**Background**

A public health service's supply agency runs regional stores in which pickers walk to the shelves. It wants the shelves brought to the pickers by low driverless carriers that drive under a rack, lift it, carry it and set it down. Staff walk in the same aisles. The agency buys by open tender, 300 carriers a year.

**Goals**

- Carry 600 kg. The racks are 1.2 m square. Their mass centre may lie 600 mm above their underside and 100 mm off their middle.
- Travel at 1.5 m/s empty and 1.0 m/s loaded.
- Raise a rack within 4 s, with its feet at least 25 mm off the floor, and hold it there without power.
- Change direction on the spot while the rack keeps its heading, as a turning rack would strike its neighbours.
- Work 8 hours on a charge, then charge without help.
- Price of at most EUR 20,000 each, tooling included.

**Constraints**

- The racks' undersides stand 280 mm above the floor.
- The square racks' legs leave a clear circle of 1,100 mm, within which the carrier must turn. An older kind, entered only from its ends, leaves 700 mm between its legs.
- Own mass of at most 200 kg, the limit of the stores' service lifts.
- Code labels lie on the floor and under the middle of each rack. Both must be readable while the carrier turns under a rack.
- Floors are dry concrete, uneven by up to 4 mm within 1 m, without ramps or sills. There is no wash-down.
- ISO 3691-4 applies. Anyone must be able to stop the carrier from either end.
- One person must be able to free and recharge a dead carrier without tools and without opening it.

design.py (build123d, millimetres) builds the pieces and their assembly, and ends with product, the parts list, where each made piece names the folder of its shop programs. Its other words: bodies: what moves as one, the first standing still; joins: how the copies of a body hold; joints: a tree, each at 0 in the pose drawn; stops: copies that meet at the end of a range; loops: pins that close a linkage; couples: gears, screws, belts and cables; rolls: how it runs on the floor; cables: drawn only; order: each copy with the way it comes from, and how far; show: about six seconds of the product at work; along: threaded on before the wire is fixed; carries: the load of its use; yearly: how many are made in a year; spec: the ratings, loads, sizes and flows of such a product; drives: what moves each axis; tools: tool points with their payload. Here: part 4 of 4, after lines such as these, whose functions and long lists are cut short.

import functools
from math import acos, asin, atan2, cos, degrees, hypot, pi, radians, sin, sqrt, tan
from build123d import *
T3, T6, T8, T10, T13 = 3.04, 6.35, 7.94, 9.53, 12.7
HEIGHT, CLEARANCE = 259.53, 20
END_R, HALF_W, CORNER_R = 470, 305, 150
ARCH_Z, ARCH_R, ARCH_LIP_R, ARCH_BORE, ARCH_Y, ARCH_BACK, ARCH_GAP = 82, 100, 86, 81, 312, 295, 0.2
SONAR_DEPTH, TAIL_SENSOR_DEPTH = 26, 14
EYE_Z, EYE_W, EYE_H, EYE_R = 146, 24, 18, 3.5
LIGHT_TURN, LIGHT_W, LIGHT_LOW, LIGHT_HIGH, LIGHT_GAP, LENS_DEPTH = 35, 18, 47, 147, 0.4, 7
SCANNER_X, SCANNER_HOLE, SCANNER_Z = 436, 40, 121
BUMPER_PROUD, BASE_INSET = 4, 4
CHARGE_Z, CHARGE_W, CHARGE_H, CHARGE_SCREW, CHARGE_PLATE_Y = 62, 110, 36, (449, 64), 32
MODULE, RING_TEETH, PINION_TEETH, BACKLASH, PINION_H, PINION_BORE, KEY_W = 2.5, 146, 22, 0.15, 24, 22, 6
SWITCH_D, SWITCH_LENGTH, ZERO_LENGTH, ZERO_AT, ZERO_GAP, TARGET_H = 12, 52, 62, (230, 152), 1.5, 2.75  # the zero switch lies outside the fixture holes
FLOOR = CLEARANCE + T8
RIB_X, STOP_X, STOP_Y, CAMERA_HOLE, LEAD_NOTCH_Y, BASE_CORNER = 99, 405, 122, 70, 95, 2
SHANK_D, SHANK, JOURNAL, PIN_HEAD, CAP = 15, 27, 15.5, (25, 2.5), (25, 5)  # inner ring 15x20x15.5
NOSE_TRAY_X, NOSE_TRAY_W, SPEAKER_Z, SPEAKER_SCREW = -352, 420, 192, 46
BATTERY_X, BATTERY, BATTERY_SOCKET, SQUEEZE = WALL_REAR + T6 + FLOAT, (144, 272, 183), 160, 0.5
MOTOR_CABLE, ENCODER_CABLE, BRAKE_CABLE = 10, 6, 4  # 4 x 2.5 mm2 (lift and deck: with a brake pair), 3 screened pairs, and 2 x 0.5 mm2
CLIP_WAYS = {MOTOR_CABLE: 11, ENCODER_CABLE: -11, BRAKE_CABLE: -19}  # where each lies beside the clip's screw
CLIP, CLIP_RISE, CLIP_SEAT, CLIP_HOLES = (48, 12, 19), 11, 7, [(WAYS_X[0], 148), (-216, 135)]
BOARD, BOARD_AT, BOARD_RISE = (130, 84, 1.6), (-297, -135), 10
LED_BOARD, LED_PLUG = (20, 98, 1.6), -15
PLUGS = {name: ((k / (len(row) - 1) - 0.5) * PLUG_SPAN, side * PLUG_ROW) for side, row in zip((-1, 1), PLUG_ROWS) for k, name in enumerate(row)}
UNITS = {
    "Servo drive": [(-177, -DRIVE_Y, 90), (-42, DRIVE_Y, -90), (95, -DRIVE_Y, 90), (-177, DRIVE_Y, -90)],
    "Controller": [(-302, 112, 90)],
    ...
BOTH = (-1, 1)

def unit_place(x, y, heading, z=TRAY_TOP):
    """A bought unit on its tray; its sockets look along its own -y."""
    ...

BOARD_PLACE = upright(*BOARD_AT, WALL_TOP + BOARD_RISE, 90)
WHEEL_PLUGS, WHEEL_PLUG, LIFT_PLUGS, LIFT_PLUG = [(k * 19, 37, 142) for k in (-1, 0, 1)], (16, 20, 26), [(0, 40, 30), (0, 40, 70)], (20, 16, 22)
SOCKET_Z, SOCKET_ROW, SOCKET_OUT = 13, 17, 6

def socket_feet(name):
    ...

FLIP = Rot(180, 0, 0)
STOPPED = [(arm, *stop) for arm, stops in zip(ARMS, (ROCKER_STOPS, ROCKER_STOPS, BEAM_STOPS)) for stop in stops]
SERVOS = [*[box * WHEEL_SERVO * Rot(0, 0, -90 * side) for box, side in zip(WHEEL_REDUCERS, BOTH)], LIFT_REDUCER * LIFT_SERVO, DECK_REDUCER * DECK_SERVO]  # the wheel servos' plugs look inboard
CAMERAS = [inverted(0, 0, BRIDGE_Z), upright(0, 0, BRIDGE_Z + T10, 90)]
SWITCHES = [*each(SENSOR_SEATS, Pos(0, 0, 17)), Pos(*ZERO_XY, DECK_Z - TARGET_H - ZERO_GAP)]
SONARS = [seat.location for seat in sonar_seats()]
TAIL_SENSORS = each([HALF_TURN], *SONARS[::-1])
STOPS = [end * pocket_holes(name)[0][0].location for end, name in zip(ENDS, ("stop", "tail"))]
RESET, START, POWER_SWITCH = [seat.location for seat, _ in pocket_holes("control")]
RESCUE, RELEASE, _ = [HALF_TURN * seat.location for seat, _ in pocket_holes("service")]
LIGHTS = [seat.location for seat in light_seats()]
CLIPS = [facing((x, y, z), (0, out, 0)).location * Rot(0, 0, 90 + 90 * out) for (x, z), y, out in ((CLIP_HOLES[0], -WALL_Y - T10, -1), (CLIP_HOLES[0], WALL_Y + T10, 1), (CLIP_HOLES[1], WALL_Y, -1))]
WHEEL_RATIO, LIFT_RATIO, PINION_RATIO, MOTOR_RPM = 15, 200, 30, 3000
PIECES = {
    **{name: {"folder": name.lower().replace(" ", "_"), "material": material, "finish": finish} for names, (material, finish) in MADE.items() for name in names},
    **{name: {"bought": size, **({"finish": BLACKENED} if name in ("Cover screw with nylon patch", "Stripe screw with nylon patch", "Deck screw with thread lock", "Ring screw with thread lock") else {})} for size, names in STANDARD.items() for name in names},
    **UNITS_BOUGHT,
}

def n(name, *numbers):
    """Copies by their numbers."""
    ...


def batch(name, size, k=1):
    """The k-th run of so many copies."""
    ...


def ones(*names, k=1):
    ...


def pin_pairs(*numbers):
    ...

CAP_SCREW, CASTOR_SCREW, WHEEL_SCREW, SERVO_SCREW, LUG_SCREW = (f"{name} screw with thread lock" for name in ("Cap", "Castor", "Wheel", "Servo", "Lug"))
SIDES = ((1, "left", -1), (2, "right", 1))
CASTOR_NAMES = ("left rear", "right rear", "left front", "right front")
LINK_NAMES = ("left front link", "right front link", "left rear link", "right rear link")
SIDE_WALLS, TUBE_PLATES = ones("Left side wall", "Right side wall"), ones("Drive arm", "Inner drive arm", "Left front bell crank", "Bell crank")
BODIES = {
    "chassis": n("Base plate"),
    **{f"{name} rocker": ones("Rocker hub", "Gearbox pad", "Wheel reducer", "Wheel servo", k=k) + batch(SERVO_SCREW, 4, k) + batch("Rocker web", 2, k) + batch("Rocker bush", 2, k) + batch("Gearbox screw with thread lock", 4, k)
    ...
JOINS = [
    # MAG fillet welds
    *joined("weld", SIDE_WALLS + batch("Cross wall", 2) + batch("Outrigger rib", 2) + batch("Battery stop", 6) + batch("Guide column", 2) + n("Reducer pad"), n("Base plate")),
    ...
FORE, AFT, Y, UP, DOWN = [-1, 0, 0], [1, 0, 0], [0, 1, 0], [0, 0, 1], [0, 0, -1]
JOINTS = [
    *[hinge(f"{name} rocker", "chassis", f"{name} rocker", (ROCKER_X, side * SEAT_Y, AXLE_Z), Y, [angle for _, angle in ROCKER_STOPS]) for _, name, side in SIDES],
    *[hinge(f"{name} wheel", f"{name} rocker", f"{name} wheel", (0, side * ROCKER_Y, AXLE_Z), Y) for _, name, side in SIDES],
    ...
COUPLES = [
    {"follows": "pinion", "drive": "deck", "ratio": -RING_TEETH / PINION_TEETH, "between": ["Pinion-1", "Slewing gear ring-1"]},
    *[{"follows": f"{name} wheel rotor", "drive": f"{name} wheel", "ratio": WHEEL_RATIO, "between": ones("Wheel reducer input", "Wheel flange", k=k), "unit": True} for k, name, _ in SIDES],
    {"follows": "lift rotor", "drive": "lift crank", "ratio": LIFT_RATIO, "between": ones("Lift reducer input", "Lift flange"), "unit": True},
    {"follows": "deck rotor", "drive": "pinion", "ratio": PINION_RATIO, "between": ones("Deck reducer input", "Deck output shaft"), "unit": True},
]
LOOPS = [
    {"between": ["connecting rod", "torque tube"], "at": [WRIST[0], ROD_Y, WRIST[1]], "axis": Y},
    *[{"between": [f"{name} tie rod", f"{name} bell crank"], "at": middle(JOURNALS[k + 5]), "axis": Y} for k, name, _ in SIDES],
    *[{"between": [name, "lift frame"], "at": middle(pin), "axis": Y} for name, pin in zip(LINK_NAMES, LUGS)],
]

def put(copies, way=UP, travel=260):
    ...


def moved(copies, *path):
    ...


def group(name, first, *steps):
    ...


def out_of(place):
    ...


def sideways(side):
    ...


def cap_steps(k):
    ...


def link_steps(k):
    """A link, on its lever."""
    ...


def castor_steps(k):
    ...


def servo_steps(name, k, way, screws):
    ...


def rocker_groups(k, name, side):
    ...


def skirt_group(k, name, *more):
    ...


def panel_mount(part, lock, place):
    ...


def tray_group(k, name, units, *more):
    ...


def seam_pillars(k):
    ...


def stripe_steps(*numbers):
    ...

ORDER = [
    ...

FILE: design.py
    put(n("Reducer pad") + batch("Battery stop", 6) + batch("Guide column", 2)), put(n("Camera bridge")), put(SIDE_WALLS), put(batch("Cross wall", 2)), put(batch("Outrigger rib", 2) + n("Cross rib")),
    put(batch("Guide bush", 2), UP, 80), put(pin_pairs(1, 2, 5)), put(batch("Stop pad", 6)),
    *[put(n(name, k), out_of(place), 30) for k, place in enumerate(CLIPS, 1) for name in ("Cable clip", "Clip screw with thread lock")],
    put(n("Bumper", 1), FORE, 250), put(n("Bumper", 2), AFT, 250),
    put(batch("Pivot seat", 3)), put(batch("Seat screw with thread lock", 12)),
    put(n("Shunt regulator")), put(n("Unit screw with nylon patch", 25, 26)),
    put(n("Code camera", 1), DOWN, 160), put(n("Camera screw", 1, 2), UP, 40), put(n("Code camera", 2), UP, 40), put(n("Camera screw", 3, 4), DOWN, 160),
    group(
        "lift drive", ones("Lift reducer", "Lift reducer input", "Lift flange"), *servo_steps("Lift", 1, Y, batch(SERVO_SCREW, 4, 3)),
        put(n("Crank"), sideways(-1), 40), put(batch("Crank screw with thread lock", 5), sideways(-1), 50),
    ),
    put(["@lift drive"]), put(batch("Reducer screw with thread lock", 4)),
    *[group(name, n("Lift link", k), put(n("Pin bush", k, k + 8), sideways(-1), 30), put(n("Inner ring", k), sideways(-1), 30)) for k, name in enumerate(LINK_NAMES, 1)],
    *[group(f"{name} tie rod", n("Tie rod", k), put(n("Pin bush", k + 4, k + 6), sideways(-1), 30)) for k, name, _ in SIDES],
    group("connecting rod", n("Connecting rod"), put(n("Pin bush", 13), sideways(-1), 30), put(ones("Spherical bearing ring", "Spherical bearing ball"), sideways(-1), 30)),
    *[
        step for k, name, side in SIDES for step in (
            group(f"{name} bell crank", n("Bell crank hub", k), put(n("Bell crank", k + 1), sideways(-side), 40), put(n("Shaft bush", k + 2), sideways(side), 60), *link_steps(k + 2)),
            put([f"@{name} bell crank"]), put(n("Short shaft", k + 2), sideways(side), 70), put(batch("Shaft screw with thread lock", 4, k + 2), sideways(side), 30), put(n("Circlip", k), sideways(-side), 20),
        )
    ],
    group(
        "torque tube", n("Torque tube"), put(n("Inner drive arm"), sideways(-1), 120), put(n("Drive arm"), sideways(-1), 100), put(n("Left front bell crank"), sideways(-1), 60), put(n("Bell crank"), Y, 60),
        *[put(n("Shaft bush", k), sideways(side), 60) for k, _, side in SIDES], *link_steps(1), *link_steps(2),
        put(["@connecting rod"], AFT, 60), put(n("Wrist pin"), sideways(-1), 100), *cap_steps(10), put(n("Pivot pin", 5), sideways(-1), 30), put(n("Inner ring", 5), Y, 30),
        *[step for k, name, side in SIDES for step in (put([f"@{name} tie rod"], sideways(side), 40), *cap_steps(k + 4))],
    ),
    put(["@torque tube"]),
    *[
        step for k, _, side in SIDES for step in (
            put(n("Short shaft", k), sideways(side), 70), put(batch("Shaft screw with thread lock", 4, k), sideways(side), 30),
            moved(n("Pivot pin", k + 5), (0, -side * (SHANK + 0.5), 0), (-10, 0, 0), (0, 0, 120)), put(n("Inner ring", k + 5), sideways(side), 40), *cap_steps(k + 6),
        )
    ],
    put(n("Crank pin"), sideways(-1), 60), put(n("Crank pin screw with thread lock"), sideways(-1), 80),
    group(
        "lift frame", n("Lift plate"), put(batch("Lift lug", 4), DOWN, 60), put(n("Ring dowel"), UP, 40), put(batch("Guide rod", 2), DOWN, 40), put(batch("Guide screw with thread lock", 2), UP, 50),
        put(ones("Deck reducer", "Deck reducer input", "Deck output shaft"), DOWN, 120), put(batch("Deck reducer screw with thread lock", 4), UP, 60),
        *servo_steps("Deck", 1, sideways(-1), batch(SERVO_SCREW, 4, 4)), put(n("Pinion"), UP, 50), *cap_steps(9), put(n("Pinion guard"), UP, 50), put(batch("Guard screw with thread lock", 2), UP, 50),
        put(n("Zero switch"), UP, 70), put(n("Switch nut", 5), UP, 50), put(n("Switch nut", 6), DOWN, 30), put(n("Camera window"), UP, 40),
    ),
    put(["@lift frame"]),
    *[put(n(name, k, k + 2), sideways(side), 90) for k, _, side in SIDES for name in ("Lug pin", LUG_SCREW)],
    group("lift switches", n("Switch bracket"), put(n("Proximity switch", 1, 2), Y, 70), put(n("Switch nut", 1, 3), Y, 40), put(n("Switch nut", 2, 4), sideways(-1), 50)),
    put(["@lift switches"]), put(n("Foot screw with thread lock", 17, 18)),
    *[step for k, name, side in SIDES for step in (*rocker_groups(k, name, side), put([f"@{name} rocker"]), put(n("Rocker pin", k), sideways(side), 130), put(batch("Flange screw with thread lock", 4, k), sideways(side), 60))],
    group(
        "cross beam", n("Rocker hub", 3), put(n("Beam web", 1), FORE, 40), put(n("Beam web", 2), AFT, 40), put(n("Castor pad", 3, 4) + batch("Stop shoe", 2, 3), DOWN, 100),
        put(n("Rocker bush", 5), AFT, 40), put(n("Rocker bush", 6), FORE, 40), *castor_steps(3), *castor_steps(4),
    ),
    put(["@cross beam"]), put(n("Rocker pin", 3), FORE, 130), put(batch("Flange screw with thread lock", 4, 3), FORE, 60),
    put(ones("Slewing inner ring", "Slewing gear ring"), UP, 60), put(batch("Ring screw with thread lock", 8), UP, 60),
    skirt_group(1, "front skirt", *[put(n(name, k), out_of(LIGHTS[k - 1] * FLIP), 30) for k in (1, 2) for name in ("Light lens", "LED board")]),
    skirt_group(2, "rear skirt"),
    put(["@front skirt"]), put(["@rear skirt"]), put(batch("Foot screw with thread lock", 16)),
    group("scanner", n("Scanner bracket"), put(n("Laser scanner"), UP, 40), put(batch("Scanner screw with nylon patch", 2), DOWN, 110)),
    put(["@scanner"]), put(n("Foot screw with thread lock", 19, 20)),
    moved(n("Charging contacts"), (-14, 0, 0), (0, 0, 260)), put(n("Battery bay screw with thread lock", 4, 5)),
    put(batch("Tray pillar", 4) + batch("Corner pillar", 2)), put(batch("Pillar screw with thread lock", 6), DOWN, 30),
    tray_group(1, "left tray", n("Servo drive", 1, 3) + ones("Converter", "Safety controller"), *seam_pillars(1), put(batch("Grommet", 2, 1), UP, 20)),
    tray_group(2, "right tray", n("Servo drive", 2, 4) + batch("Contactor", 2) + ones("Bus block", "Circuit breaker"), *seam_pillars(2), put(batch("Grommet", 2, 2), UP, 20)),
    tray_group(
        3, "nose tray", ones("Controller", "Network radio"), put(batch("Board standoff", 6), DOWN, 20), put(n("IO board"), UP, 60), put(batch("Board screw", 6), UP, 60), put(n("Speaker"), UP, 60), put(batch("Speaker screw", 2), FORE, 30),
    ),
    *[moved([f"@{name} tray"], (0, 0, 8), (0, 60 * side, 0), (0, 0, 120)) for _, name, side in SIDES], put(["@nose tray"]),
    group("harness tray", n("Harness tray"), put(n("Grommet", 5), UP, 20)),
    moved(["@harness tray"], (0, 0, 10), (130, 0, 0), (0, 0, 120)), put(batch("Tray screw with thread lock", 15), UP, 100),
    put(batch("Arch trim A", 2) + batch("Arch trim B", 2)),
    put(n("Battery")), group("clamp", n("Battery clamp"), put(n("Battery pad"), DOWN, 80)), put(["@clamp"], UP, 100), put(batch("Battery bay screw with thread lock", 3), UP, 100),
    group(
        "front cover", n("Front cover"), put(n("Slot ceiling"), DOWN, 150), put(n("Slot wall"), FORE, 160), put(n("Slot floor"), DOWN, 100), put(ones("Stop pocket", "Control pocket", "Depth camera"), AFT, 150),
        *panel_mount(n("Stop button", 1), n("Panel nut", 1), STOPS[0]), *[step for k in (1, 2) for step in panel_mount(n("Ultrasonic sensor", k), n("Panel nut", k + 2), SONARS[k - 1])],
        *panel_mount(batch("Push button", 2), batch("Button nut", 2), RESET), put(n("Power switch"), FORE, 90),
        put(n("Front left panel"), sideways(-1), 40), put(n("Front right panel"), Y, 40),
    ),
    group(
        "rear cover", n("Rear cover"), put(ones("Tail pocket", "Service pocket"), FORE, 150), *panel_mount(n("Stop button", 2), n("Panel nut", 2), STOPS[1]),
        *panel_mount(n("Push button", 3) + n("Rescue socket"), n("Button nut", 3, 4), RELEASE), *[step for k in (1, 2) for step in panel_mount(n("Tail sensor", k), n("Panel nut", k + 4), TAIL_SENSORS[k - 1])],
        put(n("Rear left panel"), sideways(-1), 80), put(n("Rear right panel"), Y, 80),
    ),
    put(["@front cover"]), *stripe_steps(1, 2, 3, 4), put(n("Cover screw with nylon patch", 1, 2, 5, 6), UP, 40),
    group("deck", n("Deck"), put(n("Zero target with thread lock"), DOWN, 20)),
    put(n("Deck spacer"), UP, 60), put(["@deck"], UP, 60), put(batch("Deck screw with thread lock", 8), UP, 50),
    put(["@rear cover"], AFT, 480), *stripe_steps(5, 6, 7, 8), put(n("Cover screw with nylon patch", 3, 4), UP, 40),
]


# ---------------------------------------------------------------- cables


def socket(name, port, copy=1):
    return (unit_place(*UNITS[name][copy - 1]) * Pos(socket_feet(name)[port]) * Pos(0, -SOCKET_OUT)).position


def drive(copy, port):
    return socket("Servo drive", port, copy)


def safety(port):
    return socket("Safety controller", port)


def plug(name):
    return (BOARD_PLACE * Pos(*PLUGS[name], BOARD[2] + 2)).position


def battery(y):
    return Vector(BATTERY_X - 12, y, FLOOR + BATTERY_SOCKET)


def behind(place, depth, x=0, y=0):
    return (place * Pos(x, y, -depth)).position


def point(body, place, way):
    return [body, [round(v, 2) for v in place], [round(v, 4) for v in way]]


def lead(d, colour, *corners, loop=()):
    """A cable tied along the chassis from corner to corner, bent at 3 diameters; from there a free loop may lead to a moving body."""
    corners = [Vector(p) for p in corners]
    ways = [(b - a).normalized() for a, b in zip(corners, corners[1:])]
    stations, radius = [(corners[0], ways[0])], 3 * d + 1
    for corner, before, after in zip(corners[1:], ways, ways[1:]):
        reach = radius * tan(radians(before.get_angle(after)) / 2)
        if (corner - before * reach - stations[-1][0]).dot(before) > 1:
            stations.append((corner - before * reach, before))
        if reach > radius / 2:
            stations.append((corner + (after - before).normalized() * (hypot(radius, reach) - radius), (before + after).normalized()))
        stations.append((corner + after * reach, after))
    if (corners[-1] - stations[-1][0]).dot(ways[-1]) < 1:
        stations.pop()
    stations.append((corners[-1], ways[-1]))
    return {"d": d, "finish": f"{colour} rubber", "through": [point("chassis", *station) for station in stations] + list(loop)}


def in_clip(k, d, drop=0):
    """Where a cable enters its clip from above."""
    return (CLIPS[k] * Pos(CLIP_WAYS[d], 0, CLIP_RISE)).position + Vector(0, 0, CLIP[1] / 2 - drop)


def wheel_loop(k, d):
    """From the clip, a free bight to the motor's plug, which rises 19 and falls 13 with the rocker."""
    ends = [(SERVOS[k] * Pos(x, y + WHEEL_PLUG[1] / 2, z - WHEEL_PLUG[2] / 2)).position for x, y, z in WHEEL_PLUGS]
    end = sorted(ends, key=lambda p: p.Z)[list(CLIP_WAYS).index(d)]
    return [point("chassis", in_clip(k, d, CLIP[1]), DOWN), point(f"{SIDES[k][1]} rocker", end, FORE)]


def servo_plug(k, d):
    """The outlet of the lift or deck servo's plug."""
    x, y, z = LIFT_PLUGS[d != MOTOR_CABLE]
    return (SERVOS[k] * Pos(x, y + LIFT_PLUG[1], z)).position


def deck_loop(d):
    """From the clip in the lift bay, a hanging U that gives the 60 of the stroke."""
    return [point("chassis", in_clip(2, d, drop), DOWN) for drop in (CLIP[1], 48)] + [point("lift frame", servo_plug(3, d), UP)]


# The zero switch's lead hangs beside the deck servo's cables, and is tied back along the gearbox
ZERO_LOOP = [point("chassis", in_clip(2, BRAKE_CABLE, drop), DOWN) for drop in (CLIP[1], 56)] + [
    point("lift frame", place, way) for place, way in (((-238, -10, 85), UP), ((-238, 2, 97), Y), ((-238, 84, 97), Y), ((-238, 96, 109), UP), (behind(SWITCHES[2], ZERO_LENGTH), UP))
]
LIGHT_PLUGS = [behind(place, LENS_DEPTH + LED_BOARD[2] + 2, y=LED_PLUG) for place in LIGHTS]
BUMPER_LEADS = [Vector(end * sqrt((END_R - BASE_INSET) ** 2 - LEAD_NOTCH_Y**2), -end * LEAD_NOTCH_Y, CLEARANCE + 3) for end in BOTH]
CHARGE_LUGS = [Vector(CHARGE_SCREW[0], k * CHARGE_PLATE_Y, CHARGE_Z + CHARGE_H / 2) for k in (-1, 0, 1)]
SCANNER_LEADS = [Vector(30 - SCANNER_X, side * 10, SCANNER_Z + 22) for side in BOTH]
CAMERA_LEADS = [behind(CAMERAS[0], -13, x=25), behind(CAMERAS[1], -13, y=-14)]
DEPTH_LEAD, SPEAKER_LEAD = Vector(-SCANNER_X - 23, 22, EYE_Z), Vector(NOSE_TRAY_X + T3 + 18, 0, SPEAKER_Z + 14)

# Rails
#   48 V, 60 A: battery, 60 A pole of the breaker, main contactor, bus block; a 30 A fuse for each of four servo drives (20 A, 60 A peak in the windings) and a 10 A one for the shunt regulator; 10 mm2 to the bus, 2.5 mm2 beyond
#   48 V, 5 A: 5 A pole of the breaker, which shares the 60 A pole's feed, and converter, which the power switch turns on
#   24 V, 3 A: converter, I/O board; from there controller and radio, and behind a self-resetting fuse sensors and lights. It reaches no outer contact.
#   24 V, 3 A: converter or rescue socket, safety controller; from there the main contactor's coil, the tail sensors, both wheel brakes, and by way of their drives the brakes of lift and deck (0.5 A each)
#   24 V and 5 V, 1 A: controller to scanner and cameras, in their data cables
#   58 V, 30 A: charging plates, charging contactor, 40 A pole, battery
#   24 V, 0.5 A: the dock's own isolated supply, pilot contacts, charging contactor's coil. So a flat battery is charged too, and away from the dock plates and pilots are dead.
#   58 V, 5 A: hand charger, rescue socket, the battery's fused input
# The breaker's rockers lie open in the service pocket, and isolate the battery without a tool.
# The shunt regulator cuts in at 63 V, 5 above the charger, and burns what a full battery cannot take of a stop (400 J). Its thermal switch drops the main contactor; so does the charging contactor's mirror contact, until the controller asks to leave the dock.
# Drives 1 and 4 run the left and right wheel, 2 the deck, 3 the lift; each has a motor and an encoder cable. The wheel drives loop their encoders through to the safety controller, which holds speed and direction to these limits:
#   ahead, 1.5 m/s with the deck down and 1 m/s with it up; the scanner's field is switched with the speed, up to 1.4 m, and with the deck up is 1.2 m wide ahead of the rack's front legs, which it leaves out; at 0.3 m/s or less the controller may ask for the narrow one that passes between a rack's legs
#   astern, 0.3 m/s with the deck down and the tail sensors' field of 300 clear (the stop takes 75)
#   creep, 0.05 m/s: astern with the deck up, into the dock with the tail sensors muted and 5 N m a wheel (130 N), or away from a pressed bumper while reset is held
# With a rack the wheel drives ramp up and down at 0.5 m/s2; they pull with 24 N m at most (the ramp takes 21) and brake with 48. A rack that tilts the chassis as it is lifted is set down again.
# Something in a field ramps the drives down (wheels at 1 m/s2, or 0.5 with a rack, deck in 0.6 s) and leaves them powered; the robot goes on by itself 2 s after the field has cleared.
# A stop button does the same, but torque, brakes and main contactor fall at standstill, or as soon as a wheel lags behind the ramp. A bumper drops them at once: from a creep the robot stands within 3.3 of the bumper's 4.
# Only these two latch until reset is pressed, and the scanner then holds the robot until whoever pressed it has stepped away. All stop inputs have two channels.
# The wheel brakes hang on the safety controller itself. The release button lifts them for as long as it is held, with the drives dead; over a flat battery, 24 V at the rescue socket feeds it.
# CAN runs from the controller through drives 4 and 2, the battery, the safety controller and drives 3 and 1 to the I/O board, which terminates it.
# The switch for lift down goes to the safety controller; the other proximity switches, the nose's ultrasonic sensors and the start button to the I/O board; the speaker to the controller.
# On the I/O board only plugs with the same pin-out are alike: supply JST VH 2-way, controller and radio XH 2, sensors XH 3, start button XH 4, lights PH 2, CAN PH 3.
# Each lead leaves its socket straight for the length of its plug. The plugs, push-mount ties in the trays' holes, and the slack that lets a cover be drawn off and unplugged are not drawn
CABLES = [
    lead(MOTOR_CABLE, "orange", drive(1, "motor"), (-146, -149, 181), (-101, -147, 193), (-79, -156, 186), (-34, -156, 183), in_clip(0, MOTOR_CABLE), loop=wheel_loop(0, MOTOR_CABLE)),  # left wheel motor
    lead(ENCODER_CABLE, "green", drive(1, "encoder"), (-130, -161, 181), (-56, -156, 171), in_clip(0, ENCODER_CABLE), loop=wheel_loop(0, ENCODER_CABLE)),  # left wheel encoder
    lead(BRAKE_CABLE, "yellow", safety("left brake"), (192, -162, 198), (178, -158, 192), (67, -208, 193), (-62, -164, 188), (-64, -161, 163), (-64, -156, 155), in_clip(0, BRAKE_CABLE), loop=wheel_loop(0, BRAKE_CABLE)),  # left wheel brake
    lead(MOTOR_CABLE, "orange", drive(4, "motor"), (-208, 155, 181), (-146, 138, 193), (-95, 139, 185), (-61, 156, 186), (-34, 156, 173), in_clip(1, MOTOR_CABLE), loop=wheel_loop(1, MOTOR_CABLE)),  # right wheel motor
    lead(ENCODER_CABLE, "green", drive(4, "encoder"), (-224, 161, 181), (-200, 159, 172), (-77, 172, 173), (-56, 156, 172), in_clip(1, ENCODER_CABLE), loop=wheel_loop(1, ENCODER_CABLE)),  # right wheel encoder
    lead(BRAKE_CABLE, "yellow", safety("right brake"), (273, -126, 198), (184, -136, 178), (141, 173, 174), (56, 179, 171), (0, 175, 172), (-62, 167, 165), (-64, 158, 158), (-64, 156, 155), in_clip(1, BRAKE_CABLE), loop=wheel_loop(1, BRAKE_CABLE)),  # right wheel brake
    lead(MOTOR_CABLE, "orange", drive(2, "motor"), (-73, 149, 181), (-122, 147, 177), (-144, 147, 178), (-205, 124, 177), in_clip(2, MOTOR_CABLE), loop=deck_loop(MOTOR_CABLE)),  # deck motor and brake
    lead(ENCODER_CABLE, "green", drive(2, "encoder"), (-89, 159, 181), (-139, 159, 172), (-227, 124, 172), in_clip(2, ENCODER_CABLE), loop=deck_loop(ENCODER_CABLE)),  # deck encoder
    lead(MOTOR_CABLE, "orange", drive(3, "motor"), (126, -166, 181), (142, -149, 183), (197, 68, 186), servo_plug(2, MOTOR_CABLE)),  # lift motor and brake
    lead(ENCODER_CABLE, "green", drive(3, "encoder"), (142, -164, 181), (157, -153, 188), (204, 62, 175), (197, 108, 173), servo_plug(2, ENCODER_CABLE)),  # lift encoder
    lead(6.5, "red", battery(108), (238, 108, 188), (240, 162, 198), socket("Circuit breaker", "main in")),  # battery to breaker
    lead(6.5, "red", socket("Circuit breaker", "main out"), (284, 162, 181), (274, 169, 182), (186, 182, 181), socket("Contactor", "in")),  # breaker to main contactor
    lead(6.5, "red", socket("Contactor", "out"), (152, 179, 181), (112, 180, 198), socket("Bus block", "plus")),  # main contactor to bus
    lead(6.5, "black", battery(76), (240, 76, 188), (92, 197, 198), socket("Bus block", "minus")),  # battery to bus
    lead(8, "black", socket("Bus block", "drive 1"), (92, 185, 181), (51, 190, 203), (38, 199, 205), (-258, 199, 203), (-261, 71, 194), (-256, -144, 188), (-224, -156, 181), drive(1, "supply")),  # bus to drive 1
    lead(8, "black", socket("Bus block", "drive 2"), (72, 206, 181), (45, 153, 174), (5, 155, 181), drive(2, "supply")),  # bus to drive 2
    lead(8, "black", socket("Bus block", "drive 3"), (112, 180, 181), (127, 160, 176), (132, -132, 176), (63, -148, 181), (48, -163, 181), drive(3, "supply")),  # bus to drive 3
    lead(8, "black", socket("Bus block", "drive 4"), (52, 171, 181), (-15, 169, 194), (-112, 150, 194), (-130, 166, 181), drive(4, "supply")),  # bus to drive 4
    lead(7, "black", socket("Bus block", "shunt"), (52, 191, 198), (27, 191, 192), (-244, 205, 193), (-253, 219, 161), (-273, 60, 34), (-340, 58, 32), (-355, 70, 41), socket("Shunt regulator", "bus")),  # bus to shunt regulator
    lead(5.5, "red", battery(-72), (239, -72, 188), (272, 148, 178), (278, 181, 198), socket("Circuit breaker", "charge in")),  # charge port to breaker
    lead(5.5, "red", socket("Circuit breaker", "charge out"), (290, 181, 181), (254, 183, 181), socket("Contactor", "in", 2)),  # breaker to charging contactor
    lead(5.5, "red", socket("Contactor", "out", 2), (222, 191, 181), (223, 155, 161), (441, 145, 100), (449, 32, 100), CHARGE_LUGS[2]),  # charging contactor to plus plate
    lead(5.5, "black", battery(-112), (237, -112, 188), (238, -146, 203), (292, -146, 204), (441, -146, 101), (449, -32, 100), CHARGE_LUGS[0]),  # charge port to minus plate
    lead(3, "grey", socket("Contactor", "coil", 2), (232, 183, 181), (227, 170, 170), (228, 162, 157), (440, 139, 138), (449, 0, 98), CHARGE_LUGS[1]),  # both pilot contacts to the charging contactor's coil
    lead(4, "red", battery(92), (246, 92, 188), (246, 160, 171), (339, 237, 172), (352, 232, 161), behind(RESCUE, 20, y=-4)),  # hand charger
    lead(3, "red", socket("Circuit breaker", "logic out"), (279, 200, 181), (246, 186, 174), (202, -102, 174), (183, -167, 174), (52, -168, 174), (-4, -166, 181), socket("Converter", "plus")),  # breaker to converter
    lead(3, "black", socket("Bus block", "converter"), (72, 206, 198), (134, 177, 181), (137, 18, 174), (137, -134, 179), (30, -167, 189), (-23, -173, 181), socket("Converter", "minus")),  # bus to converter
    lead(3, "grey", behind(POWER_SWITCH, 18), (-375, -142, 130), (-336, -153, 191), (-141, -179, 188), (-91, -171, 194), (-80, -172, 181), socket("Converter", "switch")),  # power switch
    lead(4, "black", socket("Converter", "board"), (-61, -167, 181), (-264, -183, 206), plug("supply")),  # 24 V to the I/O board
    lead(5, "black", socket("Converter", "safety"), (-42, -166, 181), (-20, -166, 174), (145, -158, 174), (181, -154, 181), safety("supply")),  # 24 V to the safety controller
    lead(4, "black", plug("controller"), (-264, -87, 204), (-267, 220, 198), (-294, 222, 181), socket("Controller", "supply")),  # 24 V to the controller
    lead(3, "black", plug("radio"), (-330, -106, 202), (-322, -94, 200), (-280, -56, 181), socket("Network radio", "supply")),  # 24 V to the radio
    lead(5, "yellow", safety("drive 1"), (204, -155, 181), (186, -156, 168), (155, -161, 167), (147, -177, 173), (-64, -180, 173), (-159, -163, 173), (-177, -163, 181), drive(1, "safety")),  # quick stop and safe torque off of drive 1
    lead(5, "yellow", safety("drive 2"), (238, -170, 181), (200, 58, 186), (116, 133, 183), (-20, 155, 171), (-42, 170, 181), drive(2, "safety")),  # quick stop, safe torque off and brake feed of drive 2
    lead(5, "yellow", safety("drive 3"), (215, -148, 181), (133, -148, 174), (123, -158, 180), (95, -158, 181), drive(3, "safety")),  # quick stop, safe torque off and brake feed of drive 3
    lead(5, "yellow", safety("drive 4"), (227, -168, 181), (178, -50, 176), (148, 149, 179), (131, 149, 186), (38, 179, 190), (-130, 168, 190), (-177, 160, 181), drive(4, "safety")),  # quick stop and safe torque off of drive 4
    lead(5, "green", safety("left speed"), (192, -159, 181), (186, -146, 184), (153, -147, 196), (97, -147, 173), (-133, -148, 173), (-161, -171, 181), drive(1, "speed")),  # left wheel's speed and direction
    lead(5, "green", safety("right speed"), (262, -165, 198), (134, 133, 190), (103, 140, 172), (-126, 135, 172), (-143, 143, 187), (-193, 167, 181), drive(4, "speed")),  # right wheel's speed and direction
    lead(3, "yellow", safety("coil"), (273, -171, 181), (270, -149, 184), (220, 109, 178), (164, 192, 181), socket("Contactor", "coil")),  # main contactor's coil
    lead(3, "yellow", safety("mirror"), (262, -162, 182), (240, -138, 178), (240, -6, 178), (236, 6, 178), (208, 30, 182), (194, 108, 182), (176, 126, 176), (176, 164, 172), (174, 190, 182), socket("Contactor", "mirror")),  # main contactor's mirror contact
    lead(3, "yellow", safety("dock"), (285, -161, 181), (251, -161, 176), (250, 173, 176), (244, 198, 181), socket("Contactor", "mirror", 2)),  # charging contactor's mirror contact
    lead(3, "yellow", safety("shunt heat"), (250, -168, 198), (241, -143, 178), (183, -152, 170), (6, -158, 175), (-37, -148, 158), (-259, -148, 153), (-350, -24, 153), (-355, 114, 41), socket("Shunt regulator", "heat")),  # shunt regulator's thermal switch
    lead(4, "yellow", safety("nose stop"), (238, -156, 198), (219, -160, 162), (49, -162, 160), (-78, -166, 161), (-264, -147, 157), (-352, 146, 155), (-352, 149, 130), behind(STOPS[0], 40)),  # nose stop, both channels
    lead(4, "yellow", safety("tail stop"), (319, -158, 198), (347, -160, 178), behind(STOPS[1], 33, x=10)),  # tail stop, both channels
    lead(4, "yellow", safety("front bumper"), (215, -159, 198), (175, -159, 203), (173, -201, 199), (-232, -207, 193), (-266, -216, 161), (-345, -10, 160), (-438, 64, 72), (-443, 95, 23), BUMPER_LEADS[0]),  # front bumper
    lead(4, "yellow", safety("rear bumper"), (319, -159, 181), (338, -158, 172), (443, -142, 87), (443, -102, 66), (443, -95, 23), BUMPER_LEADS[1]),  # rear bumper
    lead(5, "yellow", safety("scanner"), (227, -160, 198), (138, -133, 194), (81, -133, 176), (-214, -144, 177), (-244, -144, 195), (-348, -134, 190), (-355, -10, 143), SCANNER_LEADS[0]),  # scanner's field outputs, and the choice of its field
    lead(3, "yellow", safety("left tail"), (308, -141, 181), (440, -142, 133), (438, -89, 125), (437, -68, 136), behind(TAIL_SENSORS[0], TAIL_SENSOR_DEPTH)),  # left tail sensor
    lead(3, "yellow", safety("right tail"), (296, -160, 181), (318, -154, 189), (437, -144, 80), (457, -19, 91), (438, 68, 136), behind(TAIL_SENSORS[1], TAIL_SENSOR_DEPTH)),  # right tail sensor
    lead(3, "yellow", safety("lift down"), (250, -161, 181), (227, -157, 174), (227, -151, 96), behind(SWITCHES[1], SWITCH_LENGTH)),  # switch for lift down
    lead(3, "yellow", safety("reset"), (204, -157, 198), (157, -166, 156), (-346, -161, 157), (-367, -118, 117), behind(RESET, 30)),  # reset button
    lead(3, "yellow", safety("release"), (296, -168, 198), (266, -128, 175), (266, 204, 175), (344, 232, 191), behind(RELEASE, 30)),  # brake release button
    lead(4, "yellow", safety("rescue"), (308, -166, 198), (269, -124, 172), (278, 207, 176), (341, 218, 176), (347, 232, 169), behind(RESCUE, 20, y=4)),  # 24 V from the rescue socket
    lead(4, "purple", socket("Controller", "CAN"), (-278, 221, 181), (-264, 221, 194), (-173, 156, 201), (-161, 172, 181), drive(4, "CAN in")),  # CAN to drive 4
    lead(4, "purple", drive(4, "CAN out"), (-146, 174, 181), (-129, 154, 180), (-69, 164, 190), (-26, 164, 181), drive(2, "CAN in")),  # CAN to drive 2
    lead(4, "purple", drive(2, "CAN out"), (-11, 165, 181), (9, 164, 170), (32, 162, 182), (194, 130, 185), (241, -86, 188), battery(-86)),  # CAN to the battery
    lead(4, "purple", battery(-98), (246, -98, 188), (246, -116, 181), (285, -167, 198), safety("CAN in")),  # CAN to the safety controller
    lead(4, "purple", safety("CAN out"), (181, -157, 198), (79, -157, 181), drive(3, "CAN in")),  # CAN to drive 3
    lead(4, "purple", drive(3, "CAN out"), (64, -164, 181), (35, -168, 195), (-139, -165, 190), (-193, -166, 181), drive(1, "CAN in")),  # CAN to drive 1
    lead(4, "purple", drive(1, "CAN out"), (-208, -167, 181), (-250, -142, 204), (-264, -135, 203), plug("CAN")),  # CAN to the I/O board
    lead(4, "blue", socket("Controller", "Ethernet"), (-310, 223, 198), (-266, 217, 204), (-268, -57, 206), (-300, -62, 181), socket("Network radio", "Ethernet")),  # Ethernet
    lead(4, "blue", socket("Controller", "shelf camera"), (-294, 222, 198), (-288, 224, 172), (-194, 136, 187), (11, 132, 171), (34, 0, 173), CAMERA_LEADS[1]),  # shelf camera
    lead(4, "blue", socket("Controller", "floor camera"), (-278, 226, 198), (-238, 225, 198), (-238, 202, 171), (-35, 176, 172), (5, 143, 180), (32, 82, 170), (44, 0, 137), CAMERA_LEADS[0]),  # floor camera
    lead(4, "blue", socket("Controller", "scanner"), (-326, 221, 198), (-351, 221, 183), (-351, 10, 143), SCANNER_LEADS[1]),  # laser scanner
    lead(3, "blue", socket("Controller", "depth camera"), (-326, 219, 181), (-326, 217, 160), (-345, 33, 159), (-459, 32, 146), DEPTH_LEAD),  # depth camera
    lead(3, "grey", socket("Controller", "speaker"), (-310, 218, 181), (-336, 218, 179), (-337, 56, 212), (-331, 0, 217), SPEAKER_LEAD),  # speaker
    lead(3, "grey", plug("start"), (-330, -164, 202), (-334, -148, 200), (-363, -118, 143), behind(START, 30)),  # start button
    lead(3, "grey", plug("left sonar"), (-330, -145, 201), (-331, -130, 201), (-372, -58, 132), behind(SONARS[0], SONAR_DEPTH)),  # left ultrasonic sensor
    lead(3, "grey", plug("right sonar"), (-330, -125, 202), (-355, -54, 191), (-355, -20, 155), (-429, 66, 135), behind(SONARS[1], SONAR_DEPTH)),  # right ultrasonic sensor
    lead(3, "grey", plug("left light"), (-330, -183, 202), (-330, -252, 193), (-350, -255, 81), LIGHT_PLUGS[0]),  # left light
    lead(3, "grey", plug("right light"), (-330, -87, 201), (-338, 30, 214), (-338, 255, 160), (-350, 255, 81), LIGHT_PLUGS[1]),  # right light
    lead(3, "grey", plug("lift up"), (-264, -159, 202), (-48, -162, 188), (-17, -157, 168), (167, -152, 102), behind(SWITCHES[0], SWITCH_LENGTH)),  # switch for lift up
    lead(3, "grey", plug("deck zero"), (-264, -111, 202), (-268, -88, 199), (-262, 102, 175), (-235, 124, 166), in_clip(2, BRAKE_CABLE), loop=ZERO_LOOP),  # switch for deck zero
]

PAYLOAD, DECK_RATIO = 600, PINION_RATIO * RING_TEETH / PINION_TEETH

product = {
    "name": "Latent jacking AGV (under-ride lift mobile robot), 600 kg",
    "yearly": 300,
    "pieces": PIECES,
    "bodies": BODIES,
    "joins": JOINS,
    "joints": JOINTS,
    "loops": LOOPS,
    "stops": [{"joint": joint, "at": angle, "between": ones("Stop shoe", "Stop pad", k=k)} for k, (joint, (_, _, angle)) in enumerate(zip(2 * ["left rocker"] + 2 * ["right rocker"] + 2 * ["cross beam"], STOPPED), 1)],
    "couples": COUPLES,
    "rolls": {"along": [-1, 0, 0], "wheels": [[f"{name} wheel", f"Tread-{k}"] for k, name, _ in SIDES] + [[f"{name} castor", f"Castor wheel-{k}"] for k, name in enumerate(CASTOR_NAMES, 1)]},
    # Rated torques are after the gearing's losses; the peaks of lift and deck are current limits set in their drives.
    "drives": [
        *[{"joint": f"{name} wheel", "by": ones("Wheel servo", "Wheel servo shaft", k=k), "rated": 32, "peak": 96, "speed": 6 * MOTOR_RPM / WHEEL_RATIO, "brake": True} for k, name, _ in SIDES],
        {"joint": "lift crank", "by": ones("Lift servo", "Lift servo shaft"), "rated": 285, "peak": 300, "speed": 6 * MOTOR_RPM / LIFT_RATIO, "brake": True},
        {"joint": "deck", "by": ones("Deck servo", "Deck servo shaft"), "rated": 330, "peak": 600, "speed": round(6 * MOTOR_RPM / DECK_RATIO), "brake": True},
    ],
    "tools": [{"on": "Deck-1", "at": [0, 0, HEIGHT], "payload_kg": PAYLOAD}],
    "carries": [{"on": ["Deck-1"], "newtons": round(PAYLOAD * 9.81)}],
    "cables": CABLES,
    "order": ORDER,
    "show": [
        {"move": {"roll": 500}, "seconds": 1.2},
        {"move": {"lift crank": 180}, "seconds": 2},
        {"move": {"deck": 90}, "seconds": 1.1},
        {"move": {"roll": 0}, "seconds": 1.2},
        {"move": {"deck": 0}, "seconds": 1.1},
        {"move": {"lift crank": 0}, "seconds": 2},
    ],
    "spec": {"size": [2 * (END_R + BUMPER_PROUD), 2 * ARCH_Y, HEIGHT], "grams": 167000, "volts": 48, "watts": 170, "run_hours": 8, "ip": 20},
}
